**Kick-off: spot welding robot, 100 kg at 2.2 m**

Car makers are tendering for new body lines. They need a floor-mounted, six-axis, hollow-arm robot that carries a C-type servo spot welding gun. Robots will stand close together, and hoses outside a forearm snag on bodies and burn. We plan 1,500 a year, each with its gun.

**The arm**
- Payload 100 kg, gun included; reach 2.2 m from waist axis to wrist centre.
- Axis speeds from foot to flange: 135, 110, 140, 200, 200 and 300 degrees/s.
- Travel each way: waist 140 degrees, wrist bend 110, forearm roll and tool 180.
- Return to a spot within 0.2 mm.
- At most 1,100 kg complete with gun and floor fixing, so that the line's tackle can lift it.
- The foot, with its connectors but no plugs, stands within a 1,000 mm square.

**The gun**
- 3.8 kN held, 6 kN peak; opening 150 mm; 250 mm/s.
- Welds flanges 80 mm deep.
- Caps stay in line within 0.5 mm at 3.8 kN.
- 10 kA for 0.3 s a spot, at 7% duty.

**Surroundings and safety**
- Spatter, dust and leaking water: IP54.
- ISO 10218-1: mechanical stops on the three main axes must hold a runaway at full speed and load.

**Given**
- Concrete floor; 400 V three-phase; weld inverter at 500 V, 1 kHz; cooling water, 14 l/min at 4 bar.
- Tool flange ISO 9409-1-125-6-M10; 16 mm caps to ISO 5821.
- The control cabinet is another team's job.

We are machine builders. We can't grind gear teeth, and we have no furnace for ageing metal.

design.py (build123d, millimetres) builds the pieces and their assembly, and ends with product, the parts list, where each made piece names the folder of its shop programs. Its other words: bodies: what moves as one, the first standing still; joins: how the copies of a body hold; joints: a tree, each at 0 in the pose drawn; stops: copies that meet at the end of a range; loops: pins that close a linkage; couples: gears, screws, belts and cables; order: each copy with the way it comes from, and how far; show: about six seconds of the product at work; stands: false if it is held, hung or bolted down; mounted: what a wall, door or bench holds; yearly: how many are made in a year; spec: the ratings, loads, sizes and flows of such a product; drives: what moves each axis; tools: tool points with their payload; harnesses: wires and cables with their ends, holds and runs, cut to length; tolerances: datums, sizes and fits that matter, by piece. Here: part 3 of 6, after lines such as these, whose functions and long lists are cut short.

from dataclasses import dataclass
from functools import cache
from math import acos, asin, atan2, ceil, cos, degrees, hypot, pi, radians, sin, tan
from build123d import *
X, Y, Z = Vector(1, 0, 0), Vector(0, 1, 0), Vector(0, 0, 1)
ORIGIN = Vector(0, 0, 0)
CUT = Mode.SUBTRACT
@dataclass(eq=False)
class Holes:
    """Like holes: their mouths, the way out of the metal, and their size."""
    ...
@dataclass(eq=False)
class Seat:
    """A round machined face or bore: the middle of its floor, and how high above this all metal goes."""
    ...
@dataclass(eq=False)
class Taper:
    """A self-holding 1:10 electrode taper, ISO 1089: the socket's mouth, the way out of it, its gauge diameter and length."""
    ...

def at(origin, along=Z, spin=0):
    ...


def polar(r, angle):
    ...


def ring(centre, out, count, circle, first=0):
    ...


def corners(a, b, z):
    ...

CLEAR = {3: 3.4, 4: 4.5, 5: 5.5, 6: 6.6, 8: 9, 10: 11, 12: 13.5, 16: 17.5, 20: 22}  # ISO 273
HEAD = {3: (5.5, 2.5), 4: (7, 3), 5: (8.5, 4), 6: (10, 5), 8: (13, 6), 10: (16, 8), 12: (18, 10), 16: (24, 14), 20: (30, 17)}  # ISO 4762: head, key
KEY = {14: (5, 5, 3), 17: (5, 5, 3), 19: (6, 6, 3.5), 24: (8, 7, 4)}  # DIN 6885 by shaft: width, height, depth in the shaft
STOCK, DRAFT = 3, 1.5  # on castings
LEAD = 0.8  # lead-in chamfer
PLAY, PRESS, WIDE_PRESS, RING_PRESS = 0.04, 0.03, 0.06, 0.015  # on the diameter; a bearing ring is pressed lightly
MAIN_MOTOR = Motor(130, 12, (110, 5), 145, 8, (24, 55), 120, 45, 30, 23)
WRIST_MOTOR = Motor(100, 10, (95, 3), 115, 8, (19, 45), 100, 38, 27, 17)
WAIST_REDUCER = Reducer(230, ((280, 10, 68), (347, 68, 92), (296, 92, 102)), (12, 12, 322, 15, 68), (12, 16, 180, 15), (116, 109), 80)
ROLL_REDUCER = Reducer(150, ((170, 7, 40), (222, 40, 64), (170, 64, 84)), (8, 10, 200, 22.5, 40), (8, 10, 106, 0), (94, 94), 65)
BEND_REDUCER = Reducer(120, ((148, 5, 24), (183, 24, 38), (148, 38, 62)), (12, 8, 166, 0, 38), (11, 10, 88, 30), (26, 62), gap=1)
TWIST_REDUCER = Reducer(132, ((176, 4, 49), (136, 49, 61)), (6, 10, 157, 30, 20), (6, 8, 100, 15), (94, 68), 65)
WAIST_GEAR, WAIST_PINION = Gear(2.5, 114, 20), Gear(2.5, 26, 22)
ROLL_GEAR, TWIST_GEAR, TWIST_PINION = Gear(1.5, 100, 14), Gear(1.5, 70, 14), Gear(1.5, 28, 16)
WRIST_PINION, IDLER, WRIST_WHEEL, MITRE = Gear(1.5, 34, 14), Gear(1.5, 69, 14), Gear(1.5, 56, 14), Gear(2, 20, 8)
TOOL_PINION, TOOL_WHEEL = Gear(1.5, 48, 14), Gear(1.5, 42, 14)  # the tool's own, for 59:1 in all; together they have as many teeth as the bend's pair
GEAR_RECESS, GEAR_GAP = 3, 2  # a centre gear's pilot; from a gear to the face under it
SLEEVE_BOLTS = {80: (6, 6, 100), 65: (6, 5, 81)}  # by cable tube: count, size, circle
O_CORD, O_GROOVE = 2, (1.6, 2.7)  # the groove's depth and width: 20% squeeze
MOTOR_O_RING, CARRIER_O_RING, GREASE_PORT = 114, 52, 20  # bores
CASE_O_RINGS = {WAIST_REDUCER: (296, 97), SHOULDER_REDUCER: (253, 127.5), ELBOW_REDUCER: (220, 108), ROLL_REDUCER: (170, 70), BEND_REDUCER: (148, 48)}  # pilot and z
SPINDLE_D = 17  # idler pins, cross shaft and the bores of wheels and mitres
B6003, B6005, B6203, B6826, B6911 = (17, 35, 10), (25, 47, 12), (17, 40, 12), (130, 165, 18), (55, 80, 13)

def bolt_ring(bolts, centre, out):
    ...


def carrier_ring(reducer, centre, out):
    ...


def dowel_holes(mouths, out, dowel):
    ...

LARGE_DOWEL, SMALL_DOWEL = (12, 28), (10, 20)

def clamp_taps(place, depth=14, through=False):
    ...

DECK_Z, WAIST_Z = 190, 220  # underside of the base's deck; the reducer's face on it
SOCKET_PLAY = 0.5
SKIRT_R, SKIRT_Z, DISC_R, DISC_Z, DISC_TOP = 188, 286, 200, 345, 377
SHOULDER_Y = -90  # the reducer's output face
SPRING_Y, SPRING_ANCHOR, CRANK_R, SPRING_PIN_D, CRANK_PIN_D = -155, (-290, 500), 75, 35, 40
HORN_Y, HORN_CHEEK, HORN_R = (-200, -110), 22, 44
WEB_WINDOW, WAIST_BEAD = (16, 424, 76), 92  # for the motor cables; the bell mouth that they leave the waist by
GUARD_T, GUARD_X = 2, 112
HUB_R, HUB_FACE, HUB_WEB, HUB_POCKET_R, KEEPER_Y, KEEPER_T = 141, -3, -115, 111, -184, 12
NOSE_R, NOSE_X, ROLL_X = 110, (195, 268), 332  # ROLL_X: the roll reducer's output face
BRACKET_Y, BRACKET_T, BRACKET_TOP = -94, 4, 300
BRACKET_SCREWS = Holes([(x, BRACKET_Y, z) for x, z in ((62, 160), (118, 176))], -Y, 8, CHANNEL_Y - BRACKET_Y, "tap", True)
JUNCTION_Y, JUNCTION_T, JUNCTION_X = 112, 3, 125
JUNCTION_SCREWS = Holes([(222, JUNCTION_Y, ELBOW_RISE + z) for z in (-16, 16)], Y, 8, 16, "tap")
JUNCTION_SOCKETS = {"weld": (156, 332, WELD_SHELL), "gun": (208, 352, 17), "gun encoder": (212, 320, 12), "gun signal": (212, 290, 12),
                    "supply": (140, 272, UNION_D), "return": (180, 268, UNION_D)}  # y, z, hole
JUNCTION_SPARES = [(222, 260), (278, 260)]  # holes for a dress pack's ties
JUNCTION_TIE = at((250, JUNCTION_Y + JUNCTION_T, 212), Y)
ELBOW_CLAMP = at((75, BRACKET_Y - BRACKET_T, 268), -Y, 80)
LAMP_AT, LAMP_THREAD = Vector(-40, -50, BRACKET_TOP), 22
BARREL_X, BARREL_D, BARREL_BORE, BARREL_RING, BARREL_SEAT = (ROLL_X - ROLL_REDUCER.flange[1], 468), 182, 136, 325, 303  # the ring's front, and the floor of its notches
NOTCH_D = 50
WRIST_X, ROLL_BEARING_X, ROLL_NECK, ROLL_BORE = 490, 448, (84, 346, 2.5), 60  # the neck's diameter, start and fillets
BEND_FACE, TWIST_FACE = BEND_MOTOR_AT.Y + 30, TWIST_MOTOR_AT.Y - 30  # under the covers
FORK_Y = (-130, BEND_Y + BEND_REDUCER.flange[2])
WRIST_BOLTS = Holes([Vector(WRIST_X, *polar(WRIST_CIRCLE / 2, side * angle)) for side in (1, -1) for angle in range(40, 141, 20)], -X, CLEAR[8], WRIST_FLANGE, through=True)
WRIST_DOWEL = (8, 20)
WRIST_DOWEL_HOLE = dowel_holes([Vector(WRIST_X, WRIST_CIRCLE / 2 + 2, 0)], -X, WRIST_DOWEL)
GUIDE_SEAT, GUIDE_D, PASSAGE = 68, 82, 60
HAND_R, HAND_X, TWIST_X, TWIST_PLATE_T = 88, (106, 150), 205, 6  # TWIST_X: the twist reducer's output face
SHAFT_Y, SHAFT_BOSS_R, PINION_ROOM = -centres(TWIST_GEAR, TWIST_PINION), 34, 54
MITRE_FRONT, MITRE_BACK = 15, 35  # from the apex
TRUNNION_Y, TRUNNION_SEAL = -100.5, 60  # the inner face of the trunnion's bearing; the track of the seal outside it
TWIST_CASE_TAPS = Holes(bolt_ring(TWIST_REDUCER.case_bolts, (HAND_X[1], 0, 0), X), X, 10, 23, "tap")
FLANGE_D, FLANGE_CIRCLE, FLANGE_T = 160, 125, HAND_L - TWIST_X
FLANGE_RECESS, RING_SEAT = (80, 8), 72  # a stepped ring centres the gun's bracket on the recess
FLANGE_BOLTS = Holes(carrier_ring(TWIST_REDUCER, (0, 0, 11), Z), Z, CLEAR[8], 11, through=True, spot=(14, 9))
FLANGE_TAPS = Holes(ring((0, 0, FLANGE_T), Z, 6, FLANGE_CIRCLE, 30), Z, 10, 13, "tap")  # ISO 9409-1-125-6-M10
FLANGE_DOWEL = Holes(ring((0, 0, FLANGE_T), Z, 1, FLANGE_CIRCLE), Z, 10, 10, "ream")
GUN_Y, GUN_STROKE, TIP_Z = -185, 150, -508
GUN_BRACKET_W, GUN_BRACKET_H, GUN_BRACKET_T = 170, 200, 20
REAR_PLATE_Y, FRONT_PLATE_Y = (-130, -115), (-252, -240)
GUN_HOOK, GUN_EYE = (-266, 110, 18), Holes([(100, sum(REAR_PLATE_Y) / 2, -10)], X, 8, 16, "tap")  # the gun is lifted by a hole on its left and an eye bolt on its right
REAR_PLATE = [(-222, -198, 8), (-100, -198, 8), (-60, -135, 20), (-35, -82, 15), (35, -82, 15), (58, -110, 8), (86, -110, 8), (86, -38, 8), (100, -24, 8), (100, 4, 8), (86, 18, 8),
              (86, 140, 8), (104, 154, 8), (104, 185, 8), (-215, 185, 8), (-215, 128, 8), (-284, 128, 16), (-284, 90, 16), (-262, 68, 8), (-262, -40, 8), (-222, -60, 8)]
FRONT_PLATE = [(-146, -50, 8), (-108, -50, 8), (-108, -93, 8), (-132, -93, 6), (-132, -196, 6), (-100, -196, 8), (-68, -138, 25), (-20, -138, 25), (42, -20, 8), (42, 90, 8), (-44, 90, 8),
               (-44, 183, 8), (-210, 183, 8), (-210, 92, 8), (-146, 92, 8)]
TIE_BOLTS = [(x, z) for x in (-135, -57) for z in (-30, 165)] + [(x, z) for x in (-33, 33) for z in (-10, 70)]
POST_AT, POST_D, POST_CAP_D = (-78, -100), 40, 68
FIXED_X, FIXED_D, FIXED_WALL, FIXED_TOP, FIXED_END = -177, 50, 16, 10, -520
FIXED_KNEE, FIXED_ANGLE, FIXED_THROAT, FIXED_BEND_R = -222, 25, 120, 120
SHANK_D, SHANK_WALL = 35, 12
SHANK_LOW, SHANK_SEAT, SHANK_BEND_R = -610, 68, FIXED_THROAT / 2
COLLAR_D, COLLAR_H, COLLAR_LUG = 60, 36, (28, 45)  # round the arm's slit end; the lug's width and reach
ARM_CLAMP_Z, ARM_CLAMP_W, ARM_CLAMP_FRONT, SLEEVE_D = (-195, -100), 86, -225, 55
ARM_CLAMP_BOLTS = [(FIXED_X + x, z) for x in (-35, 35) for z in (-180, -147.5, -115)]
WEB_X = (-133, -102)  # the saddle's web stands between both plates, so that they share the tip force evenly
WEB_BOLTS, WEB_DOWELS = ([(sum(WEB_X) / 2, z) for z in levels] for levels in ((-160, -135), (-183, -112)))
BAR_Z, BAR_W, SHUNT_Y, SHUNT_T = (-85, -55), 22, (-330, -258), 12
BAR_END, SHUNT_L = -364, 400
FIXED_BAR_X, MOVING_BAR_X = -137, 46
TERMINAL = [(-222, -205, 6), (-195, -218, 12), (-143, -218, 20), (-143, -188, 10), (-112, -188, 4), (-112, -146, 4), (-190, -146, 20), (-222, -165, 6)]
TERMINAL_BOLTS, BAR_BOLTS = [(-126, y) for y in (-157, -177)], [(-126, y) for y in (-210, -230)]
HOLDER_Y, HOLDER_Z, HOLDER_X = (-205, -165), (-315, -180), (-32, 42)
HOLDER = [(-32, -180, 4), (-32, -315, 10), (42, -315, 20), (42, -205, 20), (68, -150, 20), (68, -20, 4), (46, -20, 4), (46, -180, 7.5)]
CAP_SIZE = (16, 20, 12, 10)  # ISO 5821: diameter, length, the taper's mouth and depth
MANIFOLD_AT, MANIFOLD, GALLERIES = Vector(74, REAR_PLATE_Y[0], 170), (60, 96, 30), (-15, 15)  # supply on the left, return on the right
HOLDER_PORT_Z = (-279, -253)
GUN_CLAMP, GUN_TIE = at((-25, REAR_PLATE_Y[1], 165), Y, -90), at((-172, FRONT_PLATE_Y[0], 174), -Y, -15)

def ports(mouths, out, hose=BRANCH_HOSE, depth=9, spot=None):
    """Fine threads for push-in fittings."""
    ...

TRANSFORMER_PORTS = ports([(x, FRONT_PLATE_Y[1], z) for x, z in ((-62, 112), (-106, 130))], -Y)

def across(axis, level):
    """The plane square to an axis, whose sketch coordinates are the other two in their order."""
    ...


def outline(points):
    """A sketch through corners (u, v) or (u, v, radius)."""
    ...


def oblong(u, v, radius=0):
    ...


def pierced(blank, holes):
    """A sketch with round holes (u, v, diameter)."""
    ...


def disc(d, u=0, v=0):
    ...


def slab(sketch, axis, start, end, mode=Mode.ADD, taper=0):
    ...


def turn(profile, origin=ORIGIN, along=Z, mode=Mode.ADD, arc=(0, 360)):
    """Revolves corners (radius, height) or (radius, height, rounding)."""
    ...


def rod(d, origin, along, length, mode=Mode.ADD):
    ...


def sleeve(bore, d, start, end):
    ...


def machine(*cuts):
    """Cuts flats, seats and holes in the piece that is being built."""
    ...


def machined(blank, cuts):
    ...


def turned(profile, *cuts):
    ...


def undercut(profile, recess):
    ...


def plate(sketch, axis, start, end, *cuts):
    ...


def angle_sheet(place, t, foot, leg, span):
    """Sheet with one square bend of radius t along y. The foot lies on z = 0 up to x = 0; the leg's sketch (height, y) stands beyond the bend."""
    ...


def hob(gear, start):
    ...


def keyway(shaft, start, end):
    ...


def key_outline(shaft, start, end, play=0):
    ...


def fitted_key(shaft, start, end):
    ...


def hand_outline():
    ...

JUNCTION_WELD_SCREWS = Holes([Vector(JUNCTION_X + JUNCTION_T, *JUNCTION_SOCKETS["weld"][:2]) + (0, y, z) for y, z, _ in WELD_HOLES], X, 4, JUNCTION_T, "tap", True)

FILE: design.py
def elbow_bracket_sheet():
    top, span = BRACKET_TOP - 2 * BRACKET_T, (-88, 8)
    side = [(top, span[0]), (top, span[1]), (top - 10, span[1], 2), (top - 10, span[1] + 8, 2), (top + 6, span[1] + 10, 4), (top - 12, 135, 6),
            (160, 135, 8), (146, 48, 8), (200, 25, 15), (200, span[0], 12)]
    holes = [(z - top, x, CLEAR[screws.d]) for screws in (BRACKET_SCREWS, clamp_taps(ELBOW_CLAMP)) for x, _, z in screws.mouths]
    foot = pierced(outline([(z - top, *rest) for z, *rest in side]), holes)
    leg = pierced(outline([(0, span[1]), (80, span[1], 12), (80, span[0], 12), (0, span[0])]), [(LAMP_AT.Y - BRACKET_Y - BRACKET_T, LAMP_AT.X, LAMP_THREAD + 0.4)])
    return Plane((0, BRACKET_Y - BRACKET_T, top), x_dir=Z, z_dir=Y), BRACKET_T, foot, leg, span


def make_elbow_bracket():
    return angle_sheet(*elbow_bracket_sheet())


def junction_plate_sheet():
    x0, span = JUNCTION_X + 2 * JUNCTION_T, (245, 372)
    side = [(x0, span[0]), (x0, span[1]), (x0 + 30, span[1], 10), (330, 268, 15), (300, 215, 15), (250, 140, 10), (200, 140, 10), (175, span[0], 15)]
    holes = [(x0 - x, z, CLEAR[8]) for x, _, z in JUNCTION_SCREWS.mouths] + [(x0 - JUNCTION_TIE.position.X, JUNCTION_TIE.position.Z, CLEAR[5])]
    foot = pierced(outline([(x0 - x, *rest) for x, *rest in side]), holes + [(x0 - x, z, CLEAR[6]) for x, z in JUNCTION_SPARES])
    leg = pierced(outline([(0, span[1]), (112, span[1], 10), (112, span[0], 10), (0, span[0])]),
                  [(y - JUNCTION_Y - 2 * JUNCTION_T, z, d + SOCKET_PLAY) for y, z, d in JUNCTION_SOCKETS.values()])
    return Plane((x0, JUNCTION_Y, 0), x_dir=-X, z_dir=Y), JUNCTION_T, foot, leg, span


def make_junction_plate():
    return machined(angle_sheet(*junction_plate_sheet()), [JUNCTION_WELD_SCREWS])


def twist_plate_flat():
    return pierced(hand_outline(), [(0, 0, TWIST_REDUCER.case[1][0] + 0.5)] + [(p.Y, p.Z, CLEAR[10]) for p in TWIST_CASE_TAPS.mouths])


def make_twist_plate():
    return plate(twist_plate_flat(), "z", 0, TWIST_PLATE_T)


# ---------------------------------------------------------------- turned pieces: (radius, height) round the section
def stepped(outside, inside=(), edge=0.5):
    """The section of a turned piece from its diameters (d, from, to), with the end edges chamfered."""
    def run(steps, side):
        points = [(d / 2, z) for d, *ends in steps for z in ends]
        (r0, z0), (r1, z1) = points[0], points[-1]
        return [(r0 - side * edge, z0), (r0, z0 + edge), *points[1:-1], (r1, z1 - edge), (r1 - side * edge, z1)]
    return run(outside, 1) + (run(inside, -1)[::-1] if inside else [(0, outside[-1][2]), (0, outside[0][1])])


def end_tap(z, out=Z):
    return Holes([(0, 0, z)], out, 6, 12, "tap")


WAIST_BORE, TWIST_BORE, LINER_WALL = 70, 55, 2.5
BARB, BARB_L = 0.4, 4  # acetal shrinks in the cold and creeps, so a ring barb holds each sleeve: its height and length
LINER_GRIP, GUIDE_GRIP = 25, 13.5  # from bead to barb


def cable_tube(reducer, bore, length):
    """Its section, and the groove for its liner."""
    d = reducer.tube
    return stepped([(d + 8, -3, 0), (d + WIDE_PRESS, 0, 20), (d, 22, length)], [(bore, -3, length)], LEAD), barb_groove(bore, length)


def liner(tube, length, bead, mouth):
    """A sleeve with a bell mouth in a cable tube's bore, so that the bundles turn and bend on a slippery face; before the neck behind its barb is cut."""
    seat, bore, height = (tube + WIDE_PRESS) / 2, tube / 2 - LINER_WALL, mouth + 4
    return [(bore, -length), (seat - LEAD, -length), (seat - 0.2, LEAD - length), (seat - 0.2, -LINER_GRIP - BARB_L), (seat + BARB, -LINER_GRIP - BARB_L / 2), (seat + BARB, 0),
            (bead / 2, 0), (bead / 2, height, 2), (bore, height, mouth)]


def barb_neck(tube, grip=LINER_GRIP):
    """The recess between a sleeve's barb and its bead, whose floor is pressed into the tube."""
    return sleeve(tube + WIDE_PRESS, tube + 4 * BARB, -grip, 0)


def barb_groove(bore, mouth):
    """The recess in a bore that a liner's barb snaps into."""
    return sleeve(bore - 1, bore + 3 * BARB, mouth - LINER_GRIP - BARB_L, mouth - LINER_GRIP + 0.3)


BEAD_GAP, LINER_GAP = 3, 3  # from a turning bead to a face as cast; between the roll's liners, which grow when warm
TWIST_BEAD = TWIST_REDUCER.tube + 2  # it stays within the housing's bored hole, clear of the cast face and cheek
ROLL_MOUTH = (NOSE_X[0] - STOCK - BEAD_GAP, WRIST_X - 10)  # the ends of the way through roll tube and roll shaft; a liner goes in from each
WAIST_TUBE, WAIST_GROOVE = cable_tube(WAIST_REDUCER, WAIST_BORE, DISC_TOP + 2 - WAIST_Z)
ROLL_TUBE, ROLL_GROOVE = cable_tube(ROLL_REDUCER, ROLL_BORE, ROLL_X - ROLL_MOUTH[0])
TWIST_TUBE, TWIST_GROOVE = cable_tube(TWIST_REDUCER, TWIST_BORE, TWIST_X - HAND_X[0])
ROLL_SHAFT_GROOVE = barb_groove(ROLL_BORE, ROLL_MOUTH[1])
WAIST_LINER, TWIST_LINER = liner(WAIST_BORE, 30, WAIST_BEAD, 11), liner(TWIST_BORE, TWIST_X + 3 - HAND_X[0], TWIST_BEAD, 6)
ROLL_LINER = liner(ROLL_BORE, (ROLL_MOUTH[1] - ROLL_MOUTH[0] - LINER_GAP) / 2, 76, 8)
BARREL = stepped([(ROLL_REDUCER.flange[0], BARREL_X[0], BARREL_RING), (BARREL_D, BARREL_RING, BARREL_X[1])],
                 [(ROLL_REDUCER.pilot, BARREL_X[0], ROLL_X + 3), (BARREL_BORE, ROLL_X + 3, ROLL_BEARING_X - 2), (B6826[1] + PLAY / 2, ROLL_BEARING_X - 2, BARREL_X[1])], 1)

BARREL_BOLTS = Holes(bolt_ring(ROLL_REDUCER.case_bolts, Z * BARREL_X[0], Z), -Z, CLEAR[10], BARREL_SEAT - BARREL_X[0], through=True)
BARREL_NOTCHES = [Seat(p, Z, NOTCH_D, BARREL_RING - BARREL_SEAT) for p in ring(Z * BARREL_SEAT, Z, 8, BARREL_D + NOTCH_D + 1, ROLL_REDUCER.case_bolts[3])]
BARREL_SCREWS = Holes([(*polar(BARREL_D / 2, 170), z) for z in (387, 427)], Vector(polar(1, 170)), 4, 8, "tap")  # they blank the threads for a dress pack's clip
NECK_SPAN = (ROLL_NECK[1], ROLL_BEARING_X - 2)
ROLL_SHAFT = stepped([(126, ROLL_X, NECK_SPAN[1]), (B6826[0] + RING_PRESS, ROLL_BEARING_X, ROLL_BEARING_X + B6826[2]), (140, ROLL_BEARING_X + B6826[2], BARREL_X[1] + 2),
                      (176, BARREL_X[1] + 2, WRIST_X), (142 - 2 * PLAY, WRIST_X, WRIST_X + 4)],
                     [(ROLL_REDUCER.tube + 8 + PLAY, ROLL_X, ROLL_X + 3.5), (ROLL_BORE, ROLL_X + 3.5, ROLL_MOUTH[1] - 2 * LEAD), (ROLL_BORE + 2 * LEAD, ROLL_MOUTH[1]),
                      (128, ROLL_MOUTH[1], WRIST_X + 4)])  # before its neck is cut
ROLL_CARRIER_BOLTS = Holes(carrier_ring(ROLL_REDUCER, (0, 0, ROLL_X), -Z), -Z, CLEAR[10], NECK_SPAN[0] - ROLL_X, through=True)
ROLL_SHAFT_HOLES = [ROLL_CARRIER_BOLTS, Holes([(p.X, p.Y, ROLL_MOUTH[1]) for p in ROLL_CARRIER_BOLTS.mouths], Z, HEAD[10][0] + 0.5, ROLL_MOUTH[1] - NECK_SPAN[1], through=True),
                    Holes([(p.Y, p.Z, WRIST_X) for p in WRIST_BOLTS.mouths], Z, 8, WRIST_X - BARREL_X[1] - 2, "tap", True),
                    dowel_holes([(p.Y, p.Z, WRIST_X) for p in WRIST_DOWEL_HOLE.mouths], Z, WRIST_DOWEL)]
TOOL_FLANGE = stepped([(FLANGE_D, -3, FLANGE_T)], [(TWIST_REDUCER.carrier + PLAY, -3, 0), (75, 0, 4), (PASSAGE, 4, FLANGE_T - FLANGE_RECESS[1]),
                                                   (FLANGE_RECESS[0], FLANGE_T - FLANGE_RECESS[1], FLANGE_T)], LEAD)
GUIDE_L, GUIDE_CREST = GUIDE_GRIP + BARB_L + 0.5, (GUIDE_SEAT + WIDE_PRESS) / 2 + BARB  # the barb catches behind the wrist body's end wall
CABLE_GUIDE = [(PASSAGE / 2, -GUIDE_L, 2.5), (GUIDE_SEAT / 2 - LEAD, -GUIDE_L), (GUIDE_CREST, -GUIDE_GRIP - BARB_L / 2), (GUIDE_CREST, 0), (GUIDE_D / 2, 0),
               (GUIDE_D / 2, 6, 2), (PASSAGE / 2, 6, 8)]  # before the neck behind its barb is cut
CENTRING_RING = stepped([(FLANGE_RECESS[0] - PLAY, 0.1 - FLANGE_RECESS[1], 0), (RING_SEAT - PLAY, 0, GUN_BRACKET_T)])[:-2] + [
    (PASSAGE / 2, GUN_BRACKET_T, 5), (PASSAGE / 2, 0.1 - FLANGE_RECESS[1])]
CRANK_PIN = stepped([(CRANK_PIN_D - PLAY, 0.1 - SHOULDER_Y, -KEEPER_Y - 6), (48, -KEEPER_Y - 6, -KEEPER_Y), (25 - PLAY, -KEEPER_Y, KEEPER_T + 4 - KEEPER_Y)], edge=1)
ANCHOR_PIN = stepped([(SPRING_PIN_D - PLAY, HORN_Y[0] - HORN_Y[1], 0), (68, 0, 6)], edge=1)
ANCHOR_PIN_HOLE = Holes([(0, 26, 6)], Z, CLEAR[6], 6, through=True)
IDLER_PIN = stepped([(SPINDLE_D + PRESS, -13, 0), (21, 0, 4), (SPINDLE_D, 4, 15.5)])  # the cover's pad, 0.7 above its screw, keeps it from walking out
TRUNNION_END = SHAFT_Y - TWIST_FACE  # along the cross shaft, from the mitres' apex
TRUNNION_NOSE, TRUNNION_ROOT = SHAFT_Y - TRUNNION_Y, SHAFT_Y - FORK_Y[0]
FLOAT = 0.5  # the bend reducer locates the hand; the trunnion's journal slides in its bearing
CROSS_LAND = (MITRE_BACK + B6003[2], TRUNNION_END - B6003[2] - 0.1)  # between the cross shaft's bearings: it takes the mitre's thrust
JOURNAL_END = TRUNNION_NOSE + B6911[2] + FLOAT
TRUNNION = stepped([(B6911[0] - PLAY / 2, TRUNNION_NOSE, JOURNAL_END), (TRUNNION_SEAL - 2, JOURNAL_END, JOURNAL_END + 0.5), (TRUNNION_SEAL, JOURNAL_END + 2.5, TRUNNION_ROOT - 3),
                    (68 - PLAY, TRUNNION_ROOT - 3, TRUNNION_END - 10), (100, TRUNNION_END - 10, TRUNNION_END)],
                   [(B6003[1] - RING_PRESS, TRUNNION_NOSE, CROSS_LAND[0]), (31, *CROSS_LAND), (B6003[1] - RING_PRESS, CROSS_LAND[1], TRUNNION_END)])
TRUNNION_HOLES = Holes(ring((0, 0, TRUNNION_END - 6), Z, 6, 84), Z, CLEAR[5], 4, through=True, spot=(10, 6))
CROSS_SHAFT_ENDS = (MITRE_FRONT + 0.5, TRUNNION_END + 15.5)
CROSS_SHAFT = stepped([(SPINDLE_D, CROSS_SHAFT_ENDS[0], MITRE_BACK + B6003[2]), (21, MITRE_BACK + B6003[2], TRUNNION_END - B6003[2]),
                       (SPINDLE_D, TRUNNION_END - B6003[2], CROSS_SHAFT_ENDS[1])])
PINION_Z, FRONT_BEARING_Z = 125, 88
PINION_SHAFT = stepped([(SPINDLE_D, MITRE_FRONT + 0.5, MITRE_BACK + 0.5), (B6005[0], MITRE_BACK + 0.5, FRONT_BEARING_Z + B6005[2]), (31, FRONT_BEARING_Z + B6005[2], PINION_Z),
                        (2 * TWIST_PINION.tip, PINION_Z, PINION_Z + TWIST_PINION.width)])
SPACER = stepped([(30, MITRE_BACK + B6005[2], FRONT_BEARING_Z)], [(B6005[0] + 0.2, MITRE_BACK + B6005[2], FRONT_BEARING_Z)], 0.3)
RETAINER_Z, RETAINER_FLAT = (FRONT_BEARING_Z + B6005[2], PINION_Z - 3, HAND_X[1] - 0.1), 4  # it leads the mitre's thrust from the front bearing to the twist plate
RETAINER = stepped([(PINION_ROOM + PRESS, RETAINER_Z[0], RETAINER_Z[2])], [(43, *RETAINER_Z[:2]), (47, *RETAINER_Z[1:])])
KEY_L = 12
KEY_Z = (MITRE_FRONT + 4, TRUNNION_END + 1.5)


def make_waist_tube():
    return undercut(WAIST_TUBE, WAIST_GROOVE)


def make_roll_tube():
    return undercut(ROLL_TUBE, ROLL_GROOVE)


def make_twist_tube():
    return undercut(TWIST_TUBE, TWIST_GROOVE)


def make_waist_liner():
    return undercut(WAIST_LINER, barb_neck(WAIST_BORE))


def make_roll_liner():
    return undercut(ROLL_LINER, barb_neck(ROLL_BORE))


def make_twist_liner():
    return undercut(TWIST_LINER, barb_neck(TWIST_BORE))


def make_centring_ring():
    return turned(CENTRING_RING)


def make_barrel():
    return turned(BARREL, *BARREL_NOTCHES, BARREL_BOLTS, BARREL_SCREWS)


def make_roll_shaft():
    (d, _, blend), (start, end) = ROLL_NECK, NECK_SPAN
    with BuildPart() as shaft:
        turn(ROLL_SHAFT)
        turn([(d, start), (d / 2, start, blend), (d / 2, end, blend), (d, end)], mode=CUT)
        turn(ROLL_SHAFT_GROOVE, mode=CUT)
        machine(*ROLL_SHAFT_HOLES)
    return shaft.part


def make_tool_flange():
    return turned(TOOL_FLANGE, FLANGE_BOLTS, FLANGE_TAPS, FLANGE_DOWEL)


def make_cable_guide():
    return undercut(CABLE_GUIDE, barb_neck(GUIDE_SEAT, GUIDE_GRIP))


def make_crank_pin():
    return turned(CRANK_PIN)


def make_anchor_pin():
    return turned(ANCHOR_PIN, ANCHOR_PIN_HOLE)


def make_idler_pin():
    return turned(IDLER_PIN, end_tap(15.5))


def make_trunnion():
    return turned(TRUNNION, TRUNNION_HOLES)


def make_bearing_spacer():
    return turned(SPACER)


def make_bearing_retainer():
    with BuildPart() as retainer:
        turn(RETAINER)
        slab(oblong((RETAINER_FLAT, PINION_ROOM), (-PINION_ROOM, PINION_ROOM)), "z", *RETAINER_Z[1:], CUT)  # room for the twist gear
    return retainer.part


def key_seat(z):
    slab(key_outline(SPINDLE_D, z, z + KEY_L), "x", SPINDLE_D / 2 - KEY[SPINDLE_D][2], SPINDLE_D, CUT)


def make_cross_shaft():
    with BuildPart() as shaft:
        turn(CROSS_SHAFT)
        machine(end_tap(CROSS_SHAFT_ENDS[0], -Z), end_tap(CROSS_SHAFT_ENDS[1]))
        for z in KEY_Z:
            key_seat(z)
    return shaft.part


# ---------------------------------------------------------------- gears
def make_pinion_shaft():
    with BuildPart() as shaft:
        turn(PINION_SHAFT)
        hob(TWIST_PINION, PINION_Z)
        machine(end_tap(MITRE_FRONT + 0.5, -Z))
        key_seat(KEY_Z[0])
    return shaft.part


def centre_gear_blank(gear, reducer):
    return stepped([(2 * gear.tip, 0, gear.width)], [(reducer.input[0] + PLAY, 0, GEAR_RECESS), (reducer.tube + 5, GEAR_RECESS, gear.width)])


def centre_gear_holes(gear, reducer):
    count, size, circle = SLEEVE_BOLTS[reducer.tube]
    return Holes(ring((0, 0, gear.width), Z, count, circle), Z, CLEAR[size], gear.width - GEAR_RECESS, through=True)


def centre_gear(gear, reducer):
    with BuildPart() as wheel:
        turn(centre_gear_blank(gear, reducer))
        machine(centre_gear_holes(gear, reducer))
        hob(gear, 0)
    return wheel.part


def make_waist_gear():
    return centre_gear(WAIST_GEAR, WAIST_REDUCER)


def make_roll_gear():
    return centre_gear(ROLL_GEAR, ROLL_REDUCER)


def make_twist_gear():
    return centre_gear(TWIST_GEAR, TWIST_REDUCER)


def hub_blank(gear, bore, hub, start, end):
    return stepped([(hub, start, end - gear.width), (2 * gear.tip, end - gear.width, end)], [(bore + PLAY / 2, start, end)])


def keyed_gear(gear, bore, hub, start, end):
    with BuildPart() as wheel:
        turn(hub_blank(gear, bore, hub, start, end))
        keyway(bore, start, end)
        hob(gear, end - gear.width)
    return wheel.part


WAIST_PINION_HUB = (WAIST_PINION, MAIN_MOTOR.shaft[0], 40, MAIN_MOTOR.pilot[1] + 1, MAIN_MOTOR.shaft[1] + 1)
WRIST_PINION_HUB = (WRIST_PINION, WRIST_MOTOR.shaft[0], 32, WRIST_MOTOR.pilot[1] + 1, WRIST_MOTOR.shaft[1] + 1)
WRIST_WHEEL_HUB = (WRIST_WHEEL, SPINDLE_D, 21, 0, GEAR_GAP + WRIST_WHEEL.width)  # the keyway cuts right through its short hub
TOOL_PINION_HUB, TOOL_WHEEL_HUB = (TOOL_PINION, *WRIST_PINION_HUB[1:]), (TOOL_WHEEL, *WRIST_WHEEL_HUB[1:])
IDLER_BLANK = stepped([(2 * IDLER.tip, GEAR_GAP, GEAR_GAP + IDLER.width)], [(B6203[1] - 4, GEAR_GAP, 4), (B6203[1] - RING_PRESS, 4, GEAR_GAP + IDLER.width)])


def make_waist_pinion():
    return keyed_gear(*WAIST_PINION_HUB)


def make_wrist_pinion():
    return keyed_gear(*WRIST_PINION_HUB)


def make_wrist_wheel():
    return keyed_gear(*WRIST_WHEEL_HUB)


def make_tool_pinion():
    return keyed_gear(*TOOL_PINION_HUB)


def make_tool_wheel():
    return keyed_gear(*TOOL_WHEEL_HUB)


def make_idler():
    with BuildPart() as wheel:
        turn(IDLER_BLANK)
        hob(IDLER, GEAR_GAP)
    return wheel.part


WASHER_T, WASHER_D, WAIST_WASHER_D = 2, 24, 30  # hardened: they bridge a hub's bore under the screw's full preload


def washer_flat(d):
    return pierced(disc(d), [(0, 0, CLEAR[6])])


def make_end_washer():
    return plate(washer_flat(WASHER_D), "z", 0, WASHER_T)


def make_waist_washer():
    return plate(washer_flat(WAIST_WASHER_D), "z", 0, WASHER_T)


# ---------------------------------------------------------------- the gun's own pieces
WING_X = (GUN_BRACKET_W - GUN_BRACKET_T) / 2
FOOT_X, FOOT_T = -100, 16  # the left wing's foot is bolted from behind, clear of the transformer, so that the gun comes off whole
GUN_BRACKET = [(GUN_BRACKET_W / 2, 0), (GUN_BRACKET_W / 2, REAR_PLATE_Y[1]),
               *((s * (WING_X - GUN_BRACKET_T / 2), y) for s in (1, -1) for y in (REAR_PLATE_Y[1], -GUN_BRACKET_T)[::s]),
               (FOOT_X - 14, REAR_PLATE_Y[1]), (FOOT_X - 14, REAR_PLATE_Y[1] + FOOT_T), (-GUN_BRACKET_W / 2, REAR_PLATE_Y[1] + FOOT_T), (-GUN_BRACKET_W / 2, 0)]
WING_Z = (-65, 10, 85)
FOOT_BOLTS = Holes([(FOOT_X, REAR_PLATE_Y[1], z) for z in WING_Z], -Y, CLEAR[10], FOOT_T, through=True)
WING_DOWELS = [(FOOT_X, REAR_PLATE_Y[1], -28), (WING_X, REAR_PLATE_Y[1], 48)]
GUN_BOLTS = Holes([(p.X, 0, p.Y) for p in FLANGE_TAPS.mouths], Y, CLEAR[10], GUN_BRACKET_T, through=True)
GUN_DOWEL = Holes([(p.X, 0, p.Y) for p in FLANGE_DOWEL.mouths], Y, 10, GUN_BRACKET_T + 1, "ream")
WING_TAPS = Holes([(WING_X, REAR_PLATE_Y[1], z) for z in WING_Z], -Y, 8, 18, "tap")
MONITOR_TAPS = Holes([(GUN_BRACKET_W / 2, -85, z) for z in (-85, 25)], X, 6, 14, "tap")
GUN_BRACKET_CUTS = [Seat((0, -GUN_BRACKET_T - 1, 0), Y, RING_SEAT, GUN_BRACKET_T + 2, lead=GUN_BRACKET_T + 1), GUN_BOLTS, GUN_DOWEL,
                    WING_TAPS, MONITOR_TAPS, FOOT_BOLTS, dowel_holes(WING_DOWELS, -Y, SMALL_DOWEL)]
REAR_T, FRONT_T = REAR_PLATE_Y[1] - REAR_PLATE_Y[0], FRONT_PLATE_Y[1] - FRONT_PLATE_Y[0]
SADDLE_DOWELS = Holes([(FIXED_X, REAR_PLATE_Y[0], z) for z in (-180, -115)], Y, 12, REAR_PLATE_Y[0] - GUN_Y - SLEEVE_D / 2 + 1, "ream", True)  # they take the tip force's moment
WING_BOLTS = Holes([(x, REAR_PLATE_Y[0] + 9, z) for x, _, z in WING_TAPS.mouths], -Y, CLEAR[8], REAR_T - 9, through=True, spot=(14, 9))
SIGNAL_BOX_TAPS = Holes([(-245, REAR_PLATE_Y[0], z) for z in (-15, 70)], -Y, 6, REAR_T, "tap", True)
REAR_PLATE_HOLES = [Holes([(x, REAR_PLATE_Y[0], z) for x, z in TIE_BOLTS + WEB_BOLTS + ARM_CLAMP_BOLTS + [POST_AT]], -Y, 8, REAR_T, "tap", True), WING_BOLTS, SIGNAL_BOX_TAPS,
                    Holes([(GUN_HOOK[0], REAR_PLATE_Y[0], GUN_HOOK[1])], -Y, GUN_HOOK[2], REAR_T, through=True), GUN_EYE,
                    Holes([p - Y * REAR_T for p in clamp_taps(GUN_CLAMP).mouths], -Y, 6, REAR_T, "tap", True),
                    Holes([MANIFOLD_AT + X * x for x in GALLERIES], -Y, CLEAR[6], REAR_T, through=True), Holes(SADDLE_DOWELS.mouths, -Y, SADDLE_DOWELS.d, REAR_T, "ream", True),
                    Holes(FOOT_BOLTS.mouths, Y, 10, REAR_T, "tap", True), Holes(WING_DOWELS, Y, SMALL_DOWEL[0], REAR_T, "ream", True)]
POST_CAP_HOLES = Holes(ring((0, 0, 6), Z, 6, 52, 30), Z, CLEAR[5], 6, through=True)
POST_CAP_PLACE = at((POST_AT[0], FRONT_PLATE_Y[0], POST_AT[1]), -Y)
TIE_SINK = 6  # the live lug of the shunt slides past these heads; their tips end inside the rear plate
TIE_HOLES = Holes([(x, FRONT_PLATE_Y[0] + TIE_SINK, z) for x, z in TIE_BOLTS + WEB_BOLTS], -Y, CLEAR[8], FRONT_T - TIE_SINK, through=True, spot=(14, TIE_SINK))
WEB_DOWEL_HOLES = dowel_holes([(x, FRONT_PLATE_Y[1], z) for x, z in WEB_DOWELS], -Y, SMALL_DOWEL)
FRONT_PLATE_HOLES = [TIE_HOLES, Holes([(POST_AT[0], FRONT_PLATE_Y[0], POST_AT[1])], -Y, CLEAR[8], FRONT_T, through=True),
                     Holes([(x, FRONT_PLATE_Y[0], z) for x, _, z in TRANSFORMER_PORTS.mouths], -Y, 22, FRONT_T, through=True),
                     Holes([GUN_TIE.position] + [(POST_CAP_PLACE * Pos(p.X, p.Y)).position for p in POST_CAP_HOLES.mouths], -Y, 5, FRONT_T, "tap", True),
                     Holes(WEB_DOWEL_HOLES.mouths, Y, SMALL_DOWEL[0], FRONT_T, "ream", True)]


def make_gun_bracket():
    return plate(outline(GUN_BRACKET), "z", -GUN_BRACKET_H / 2, GUN_BRACKET_H / 2, *GUN_BRACKET_CUTS)


def make_rear_plate():
    return plate(outline(REAR_PLATE), "y", *REAR_PLATE_Y, *REAR_PLATE_HOLES)


def make_front_plate():
    return plate(outline(FRONT_PLATE), "y", *FRONT_PLATE_Y, *FRONT_PLATE_HOLES)


POST_L = REAR_PLATE_Y[0] - FRONT_PLATE_Y[1]
POST = stepped([(POST_D, 0, POST_L)], [(CLEAR[8], 0, POST_L)])
POST_CAP = stepped([(POST_CAP_D, 0, 6), (36, 6, 14)], [(CLEAR[8], 0, 5), (15, 5, 14)], 1)
ARM_SLEEVE = stepped([(SLEEVE_D, *ARM_CLAMP_Z), (SLEEVE_D + 8, ARM_CLAMP_Z[1], ARM_CLAMP_Z[1] + 5)], [(FIXED_D, ARM_CLAMP_Z[0], ARM_CLAMP_Z[1] + 5)])


def make_post():
    return turned(POST)


def make_post_cap():
    return turned(POST_CAP, POST_CAP_HOLES)


def make_arm_sleeve():
    with BuildPart() as insulator:
        turn(ARM_SLEEVE)
        slab(oblong((-SLEEVE_D, 0), (-SLIT / 2, SLIT / 2)), "z", ARM_CLAMP_Z[0], ARM_CLAMP_Z[1] + 5, CUT)
    return insulator.part


def arm_clamp_section(back, seat=SLEEVE_D):
    """One half of the fixed arm's clamp, from the split to its back."""
    split = GUN_Y + (0.5 if back > GUN_Y else -0.5)
    left, right = FIXED_X - ARM_CLAMP_W / 2, FIXED_X + ARM_CLAMP_W / 2
    return pierced(outline([(left, split), (right, split), (right, back, 2), (left, back, 2)]), [(FIXED_X, GUN_Y, seat)])


def arm_clamp_holes(back):
    return Holes([(x, back, z) for x, z in ARM_CLAMP_BOLTS], Y if back > GUN_Y else -Y, CLEAR[8], abs(back - GUN_Y), through=True)


SADDLE_HOLES = [arm_clamp_holes(REAR_PLATE_Y[0]), SADDLE_DOWELS,
                *(Holes([(x, y, z) for x, z in WEB_BOLTS], out, CLEAR[8], POST_L / 2, through=True) for y, out in ((REAR_PLATE_Y[0], Y), (FRONT_PLATE_Y[1], -Y)))]


def saddle_section(seat=SLEEVE_D, stock=0):
    with BuildSketch() as section:
        add(arm_clamp_section(REAR_PLATE_Y[0], seat))
        add(outline([(WEB_X[0] - 5, REAR_PLATE_Y[0]), (WEB_X[0] - 5, GUN_Y + 0.5), (WEB_X[0], GUN_Y + 0.5), (WEB_X[0], FRONT_PLATE_Y[1] - stock),
                     (WEB_X[1], FRONT_PLATE_Y[1] - stock), (WEB_X[1], REAR_PLATE_Y[0], 2)]))
    return section.sketch


def make_arm_saddle():
    return plate(saddle_section(), "z", *ARM_CLAMP_Z, *SADDLE_HOLES, WEB_DOWEL_HOLES)


def make_arm_cap():
    return plate(arm_clamp_section(ARM_CLAMP_FRONT), "z", *ARM_CLAMP_Z, arm_clamp_holes(ARM_CLAMP_FRONT))


FIXED_PATH = [(FIXED_X, FIXED_TOP), (FIXED_X, FIXED_KNEE, FIXED_BEND_R),
              (-FIXED_THROAT, FIXED_KNEE + (FIXED_X + FIXED_THROAT) / tan(radians(FIXED_ANGLE)), FIXED_BEND_R), (-FIXED_THROAT, FIXED_END)]
CAP_FOOT, ADAPTER_H = TIP_Z - CAP_SIZE[1], 11
SHANK_PATH = [(-FIXED_THROAT, FIXED_END + SHANK_SEAT), (-FIXED_THROAT, SHANK_LOW, SHANK_BEND_R), (0, SHANK_LOW, SHANK_BEND_R), (0, CAP_FOOT - ADAPTER_H)]
QUILL_D, QUILL_WALL, QUILL_SEAT = 6, 0.5, 5.8  # the inner tubes that lead water to the caps
QUILL_PATH = [(FIXED_X, FIXED_TOP + 44), *FIXED_PATH[1:3], *SHANK_PATH[1:3], (0, CAP_FOOT + 6)]
MOVING_QUILL_Z = (TIP_Z + CAP_SIZE[1] - 6, HOLDER_PORT_Z[1] - 5)


def bent_tube(path, d, wall):
    with BuildPart() as tube:
        with BuildLine(across("y", GUN_Y)) as centre:
            FilletPolyline([p[:2] for p in path], radius=[p[2] for p in path[1:-1]])
        with BuildSketch(Plane((path[0][0], GUN_Y, path[0][1]))):
            Circle(d / 2)
            Circle(d / 2 - wall, mode=CUT)
        sweep(path=centre.wire())
    return tube.part


# The shank is pinched in the arm's slit end; a dog screw clocks it and locks it against the tip force, and an O-ring in the socket's wall above both seals the water
ARM_MOUTH_AT = Vector(-FIXED_THROAT, GUN_Y, FIXED_END)
ARM_SOCKET = Seat(ARM_MOUTH_AT + Z * SHANK_SEAT, -Z, SHANK_D + PLAY, SHANK_SEAT + 1, lead=SHANK_SEAT)
ARM_SLOT, DOG, DOG_Z, SHANK_RING_Z = (6, 34), (7, 5), 49, 61
DOG_TAP = Holes([ARM_MOUTH_AT + (0, FIXED_D / 2, DOG_Z)], Y, 10, 8, "tap", True)
DOG_HOLE = Holes([ARM_MOUTH_AT + (0, SHANK_D / 2, DOG_Z)], Y, DOG[0], DOG[1] + 0.5)
HEAD_TAP = Holes([(FIXED_X, GUN_Y, FIXED_TOP)], Z, 20, 17, "tap", fine=1.5)
ADAPTER_TAPER = Taper((0, GUN_Y, SHANK_PATH[-1][1]), Z, 17.8, 18)
SOCKET_TAPER = Taper((0, GUN_Y, HOLDER_Z[0]), -Z, 24.5, 25)
COLLAR_BOLTS = Holes([(-COLLAR_LUG[0] / 2, COLLAR_LUG[1] - 9, COLLAR_H / 2 + z) for z in (-9, 9)], -X, CLEAR[8], COLLAR_LUG[0] / 2 - 1, through=True)
COLLAR_TAPS = Holes([(0, y, z) for _, y, z in COLLAR_BOLTS.mouths], -X, 8, COLLAR_LUG[0] / 2, "tap", True)


def make_fixed_arm():
    depth, width = O_GROOVE
    with BuildPart() as arm:
        add(bent_tube(FIXED_PATH, FIXED_D, FIXED_WALL))
        machine(ARM_SOCKET, DOG_TAP, HEAD_TAP)
        turn(sleeve(SHANK_D - 2, SHANK_D + 2 * depth, SHANK_RING_Z - width / 2, SHANK_RING_Z + width / 2), ARM_MOUTH_AT, mode=CUT)
        slab(oblong((-FIXED_THROAT - ARM_SLOT[0] / 2, ARM_SLOT[0] / 2 - FIXED_THROAT), (GUN_Y, GUN_Y + FIXED_D)), "z", FIXED_END, FIXED_END + ARM_SLOT[1], CUT)
    return arm.part


def make_bent_shank():
    r = SHANK_D / 2
    with BuildPart() as shank:
        add(bent_tube(SHANK_PATH, SHANK_D, SHANK_WALL))
        machine(ADAPTER_TAPER, DOG_HOLE)
        turn([(r - 2 * LEAD, SHANK_SEAT + LEAD), (r + LEAD, SHANK_SEAT + LEAD), (r + LEAD, SHANK_SEAT - 2 * LEAD)], ARM_MOUTH_AT, mode=CUT)
    return shank.part


def collar_outline():
    half, reach = COLLAR_LUG[0] / 2, COLLAR_LUG[1]
    with BuildSketch() as sketch:
        Circle(COLLAR_D / 2)
        add(oblong((-half, half), (0, reach), 2))
        fillet([corner for corner in sketch.vertices() if half < corner.Y < COLLAR_D / 2], 5.5)
    return sketch.sketch


def make_shank_collar():
    with BuildPart() as collar:
        slab(pierced(collar_outline(), [(0, 0, FIXED_D)]), "z", 0, COLLAR_H)
        machine(COLLAR_BOLTS, COLLAR_TAPS)
        slab(oblong((-SLIT / 2, SLIT / 2), (0, COLLAR_LUG[1])), "z", 0, COLLAR_H, CUT)
    return collar.part


def slant_cut(tube, tip, side):
    """The end is cut at 45 degrees, so that it can't seal against the cap."""
    with BuildPart() as quill:
        add(tube)
        slab(outline([(-QUILL_D, tip + side * QUILL_D * 0.6), (QUILL_D, tip + side * QUILL_D * 0.6), (QUILL_D, tip - side * QUILL_D * 1.4)]), "y", 2 * GUN_Y, QUILL_D, CUT)
    return quill.part


def make_fixed_quill():
    return slant_cut(bent_tube(QUILL_PATH, QUILL_D, QUILL_WALL), QUILL_PATH[-1][1], 1)


def make_moving_quill():
    return slant_cut(turned(sleeve(QUILL_D - 2 * QUILL_WALL, QUILL_D, *MOVING_QUILL_Z)), MOVING_QUILL_Z[0], -1)


def cap_taper(z):
    """The 1:10 cone of ISO 5821, from 2 under the cap's mouth at z to its small end."""
    return [(CAP_SIZE[2] / 2 + 0.1, z - 2), (CAP_SIZE[2] / 2 - 0.4, z + 8)]


def male_taper(taper):
    """From its small end to 2 above the socket's mouth, which is z = 0: room to seat, and for the ejector's fork."""
    return [(taper.small / 2, -taper.length), (taper.d / 2 + 0.1, 2)]


WATER_BORE, CONE_L = 8, 60
SHANK_TAPER = Taper((0, 0, CONE_L), Z, 15.75, 20)
CAP_ADAPTER = [(WATER_BORE / 2, -ADAPTER_TAPER.length), *male_taper(ADAPTER_TAPER), (12, 2), (12, 5), (8, ADAPTER_H - 2), *cap_taper(ADAPTER_H), (WATER_BORE / 2, ADAPTER_H + 8)]
SHANK_SOCKET = [(6, -SOCKET_TAPER.length), *male_taper(SOCKET_TAPER), (15, 2), (15, 14), (11, CONE_L), (SHANK_TAPER.d / 2, CONE_L),
                (SHANK_TAPER.small / 2 - 0.15, CONE_L - SHANK_TAPER.length - 3), (6, CONE_L - SHANK_TAPER.length - 3)]
SHANK_TOP = HOLDER_Z[0] - CONE_L
SHANK_L = SHANK_TOP - TIP_Z - CAP_SIZE[1]
STRAIGHT_SHANK = [(WATER_BORE / 2, -SHANK_TAPER.length), male_taper(SHANK_TAPER)[0], (8, 2.5), (8, SHANK_L - 2), *cap_taper(SHANK_L), (WATER_BORE / 2, SHANK_L + 8)]
HEAD_W, HEAD_H, HEAD_NECK = 32, 66, 4
WATER_HEAD_PORTS = ports([(0, -HEAD_W / 2 + 2, z) for z in (20, 52)], -Y, depth=10, spot=(20, 3))
WATER_HEAD = stepped([(HEAD_TAP.d, -15, HEAD_NECK), (HEAD_W + 2, HEAD_NECK, HEAD_H)], edge=1)  # set in thread sealant, with its ports turned to the front
WATER_HEAD_WAYS = [Holes([(0, 0, -15)], -Z, 12, 41), Holes([(0, 0, 26)], -Z, QUILL_SEAT, 26)]


def make_cap_adapter():
    return turned(CAP_ADAPTER)


def make_shank_socket():
    return turned(SHANK_SOCKET)


def make_straight_shank():
    return turned(STRAIGHT_SHANK)


def make_water_head():
    return turned(WATER_HEAD, *WATER_HEAD_WAYS, WATER_HEAD_PORTS)


BAR_H, PINCH_X, SLIT = BAR_Z[1] - BAR_Z[0], -209, 2
BAR_MID = (BAR_Z[0] + BAR_Z[1]) / 2
SHUNT_BOLTS_Y = (SHUNT_Y[0] + 18, SHUNT_Y[1] - 18)
PINCH_BOLT = Holes([(PINCH_X, GUN_Y - 20, BAR_MID)], -Y, CLEAR[8], 19, through=True, spot=(14, 14))
TERMINAL_CUTS = [Seat((FIXED_X, GUN_Y, BAR_Z[0] - 1), Z, FIXED_D, BAR_H + 2, lead=BAR_H + 1), Holes([(x, y, BAR_Z[1]) for x, y in TERMINAL_BOLTS], Z, CLEAR[8], BAR_H, through=True),
                 PINCH_BOLT, Holes([(PINCH_X, GUN_Y, BAR_MID)], -Y, 8, 18, "tap")]
FIXED_BAR = ((FIXED_BAR_X, FIXED_BAR_X + BAR_W), (BAR_END, -200))
MOVING_BAR = ((MOVING_BAR_X, MOVING_BAR_X + BAR_W), (BAR_END, HOLDER_Y[0]))
MOVING_BAR_BOLTS = [(MOVING_BAR_X + BAR_W / 2, BAR_MID + z) for z in (-7.5, 7.5)]
FIXED_BAR_HOLES = [Holes([(x, y, BAR_Z[1]) for x, y in BAR_BOLTS], Z, CLEAR[8], BAR_H, through=True), Holes([(FIXED_BAR_X, y, BAR_MID) for y in SHUNT_BOLTS_Y], -X, 8, BAR_W, "tap", True)]
MOVING_BAR_HOLES = [Holes([(x, HOLDER_Y[0], z) for x, z in MOVING_BAR_BOLTS], Y, 8, 18, "tap"), Holes([(MOVING_BAR_X, y, BAR_MID) for y in SHUNT_BOLTS_Y], -X, 8, BAR_W, "tap", True)]
BAR_PORT_Y = BAR_END + 22  # the fixed arm's water goes on through both bars, and cools the shunt from its ends
FIXED_BAR_PORTS = [ports([(FIXED_BAR_X + BAR_W / 2, BAR_PORT_Y, z)], out, depth=12) for z, out in zip(BAR_Z[::-1], (Z, -Z))]
MOVING_BAR_PORTS = [ports([(MOVING_BAR_X + BAR_W / 2, BAR_PORT_Y, BAR_Z[0])], -Z, depth=12), ports([(MOVING_BAR_X + BAR_W / 2, BAR_END, BAR_MID)], -Y)]
FIXED_BAR_HOLES += FIXED_BAR_PORTS

MOVING_BAR_HOLES += [*MOVING_BAR_PORTS, Holes(MOVING_BAR_PORTS[1].mouths, -Y, WATER_BORE, BAR_PORT_Y - BAR_END)]
ROD_STUB = (24, 30)
HOLDER_PORTS = ports([(0, HOLDER_Y[1], z) for z in HOLDER_PORT_Z], Y)
ROD_BOLT = Holes([(HOLDER_X[0] + 9, GUN_Y, HOLDER_Z[1] - 16)], -X, CLEAR[8], 14, through=True, spot=(14, 9))
SPATTER_TAPS = Holes([(HOLDER_X[0], GUN_Y, z) for z in (-228, -282)], -X, 5, 10, "tap")
HOLDER_HOLES = [
    Holes([(x, HOLDER_Y[0], z) for x, z in MOVING_BAR_BOLTS], -Y, CLEAR[8], HOLDER_Y[1] - HOLDER_Y[0], through=True),
    Holes([(0, GUN_Y, HOLDER_Z[1])], Z, ROD_STUB[0], ROD_STUB[1] + 1, "ream"),
    SOCKET_TAPER, Holes([SOCKET_TAPER.mouth], -Z, 12, 40), Holes([(0, GUN_Y, HOLDER_Z[0] + 40)], -Z, QUILL_SEAT, 23),
    HOLDER_PORTS, Holes(HOLDER_PORTS.mouths, Y, WATER_BORE, HOLDER_Y[1] - GUN_Y), ROD_BOLT, SPATTER_TAPS]


def make_arm_terminal():
    with BuildPart() as terminal:
        slab(outline(TERMINAL), "z", *BAR_Z)
        machine(*TERMINAL_CUTS)
        slab(oblong((FIXED_X - 60, FIXED_X), (GUN_Y - SLIT / 2, GUN_Y + SLIT / 2)), "z", *BAR_Z, CUT)
    return terminal.part


def make_fixed_bar():
    return plate(oblong(*FIXED_BAR), "z", *BAR_Z, *FIXED_BAR_HOLES)


def make_moving_bar():
    return plate(oblong(*MOVING_BAR), "z", *BAR_Z, *MOVING_BAR_HOLES)


def make_electrode_holder():
    return plate(outline(HOLDER), "y", *HOLDER_Y, *HOLDER_HOLES)


def spatter_guard_sheet():
    y0, span = HOLDER_Y[0] - 14, (205, 305)
    foot = pierced(outline([(0, span[0]), (0, span[1]), (-54, span[1], 4), (-54, span[0], 4)]), [(y0 - y, -z, CLEAR[5]) for _, y, z in SPATTER_TAPS.mouths])
    leg = pierced(outline([(0, span[0]), (8, span[0], 6), (40, 179, 10), (84, 179, 4), (84, span[1], 4), (0, span[1])]), [(u, span[1] - 10, 4) for u in (11, 71)])
    return Plane((HOLDER_X[0] - GUARD_T, y0, 0), x_dir=-Y, z_dir=X), GUARD_T, foot, leg, span


def make_spatter_guard():
    return angle_sheet(*spatter_guard_sheet())


# ---------------------------------------------------------------- bought units
def motor_socket(motor, signal):
    """The mouth of the power and brake socket, or of the encoder's; the plugs come out along -z."""
    return Vector((1 if signal else -1) * motor.frame / 6, motor.frame / 2 + 16, -50)


def motor_section(motor, less=0):
    half = motor.frame / 2
    notch = 2 * (hypot(half, half) - motor.circle / 2 + motor.bolt + 1)
    return pierced(oblong((less - half, half - less), (less - half, half - less)), [(x, y, notch) for x, y, _ in corners(half, half, 0)])


def rotor_steps(motor):
    shaft, rear = motor.shaft[0], -motor.stator - motor.brake
    return [(10, rear - 14, rear + 6), (shaft, rear + 6, rear + 16), (0.6 * motor.frame, rear + 16, rear + 22), (shaft, rear + 22, 12 - motor.stator),
            (0.52 * motor.frame, 12 - motor.stator, -22), (shaft + 6, -22, motor.pilot[1] + 1)]


def rotor_room(motor):
    for d, start, end in rotor_steps(motor):
        rod(d + 0.1, (0, 0, start - 0.05), Z, end - start + 0.1, CUT)


def face_groove(bore, side):
    depth, width = O_GROOVE
    turn(sleeve(bore + O_CORD - width, bore + O_CORD + width, 0, side * depth), mode=CUT)


def make_o_ring(bore, z):
    with BuildPart() as o_ring:
        with Locations((0, 0, z)):
            Torus((bore + O_CORD) / 2, O_CORD / 2)
    return o_ring.part


def make_face_o_ring(bore, side):
    return make_o_ring(bore, side * (O_GROOVE[0] - O_CORD / 2))


def make_case_o_ring(reducer):
    pilot, z = CASE_O_RINGS[reducer]
    return make_o_ring(pilot - 2 * O_GROOVE[0], z)


def make_stator(motor):
    half = motor.frame / 2
    with BuildPart() as stator:
        slab(motor_section(motor, 1), "z", -motor.flange, -motor.stator)
        slab(oblong((-half, half), (-half, half), 9), "z", 0, -motor.flange)
        rod(motor.pilot[0] - PLAY, ORIGIN, Z, motor.pilot[1])
        machine(Holes(ring(ORIGIN, Z, 4, motor.circle, 45), Z, CLEAR[motor.bolt], motor.flange, through=True))
        for signal, d in enumerate((motor.socket, 12)):
            mouth = motor_socket(motor, signal)
            slab(oblong((mouth.X - d / 2 - 1, mouth.X + d / 2 + 1), (half - 4, mouth.Y + d / 2 + 1), 3), "z", -14, -36)
            rod(d, mouth, Z, 14)
        rotor_room(motor)
        if motor is MAIN_MOTOR:
            face_groove(MOTOR_O_RING, -1)
    return stator.part


def make_brake(motor):
    with BuildPart() as brake:
        slab(motor_section(motor, 2), "z", -motor.stator, -motor.stator - motor.brake)
        rotor_room(motor)
    return brake.part


def make_encoder(motor):
    half, start = 0.41 * motor.frame, -motor.stator - motor.brake
    with BuildPart() as encoder:
        slab(oblong((-half, half), (-half, half), 0.7 * half), "z", start, start - motor.encoder)
        fillet(encoder.faces().sort_by(Axis.Z)[0].edges(), 4)
        rotor_room(motor)
    return encoder.part


def make_rotor(motor):
    d, length = motor.shaft
    with BuildPart() as rotor:
        turn(stepped(rotor_steps(motor) + [(d, motor.pilot[1] + 1, length)]))
        fitted_key(d, 0.3 * length, length - 2)
        machine(end_tap(length))
    return rotor.part


def carrier_edge(reducer, gap):
    """The carrier runs in the case between the shoulders of its two main bearings."""
    r, first, last = reducer.carrier / 2 + gap, reducer.case[0][1] + 12, reducer.length - 10
    return [(r, first + gap), (r - 4, first + gap), (r - 4, last - gap), (r - 2, last - gap), (r - 2, reducer.length)]


def input_edge(reducer, gap):
    r, start = reducer.input[0] / 2 + gap, 26 - gap
    return [(r, start), (r, start + 4), (r + 3, start + 4), (r + 3, 36 + gap), (r, 36 + gap)]


def case_bolts(reducer):
    """The bolts' heads lie on the output side; the bend reducer's flange is tapped from the other."""
    _, size, _, _, seat = reducer.case_bolts
    (_, low, high), mouths = reducer.flange, bolt_ring(reducer.case_bolts, (0, 0, seat), Z)
    if reducer is BEND_REDUCER:
        return Holes(mouths, Z, size, high - low, "tap", True)
    return Holes(mouths, -Z, CLEAR[size], high - seat, through=True, spot=(HEAD[size][0] + 1, seat - low) if seat > low else None)


BEND_CARRIER_BOLTS = Holes(carrier_ring(BEND_REDUCER, (0, 0, 50), Z), Z, CLEAR[10], 50, through=True, spot=(17, 12))


def carrier_taps(reducer):
    size = reducer.carrier_bolts[1]
    return Holes(carrier_ring(reducer, ORIGIN, -Z), -Z, size, 2 * size + 1, "tap")


def input_taps(reducer):
    if not reducer.tube:
        return end_tap(reducer.input[1] + 15.5)
    count, size, circle = SLEEVE_BOLTS[reducer.tube]
    return Holes(ring((0, 0, reducer.input[1]), Z, count, circle), Z, size, 15, "tap")
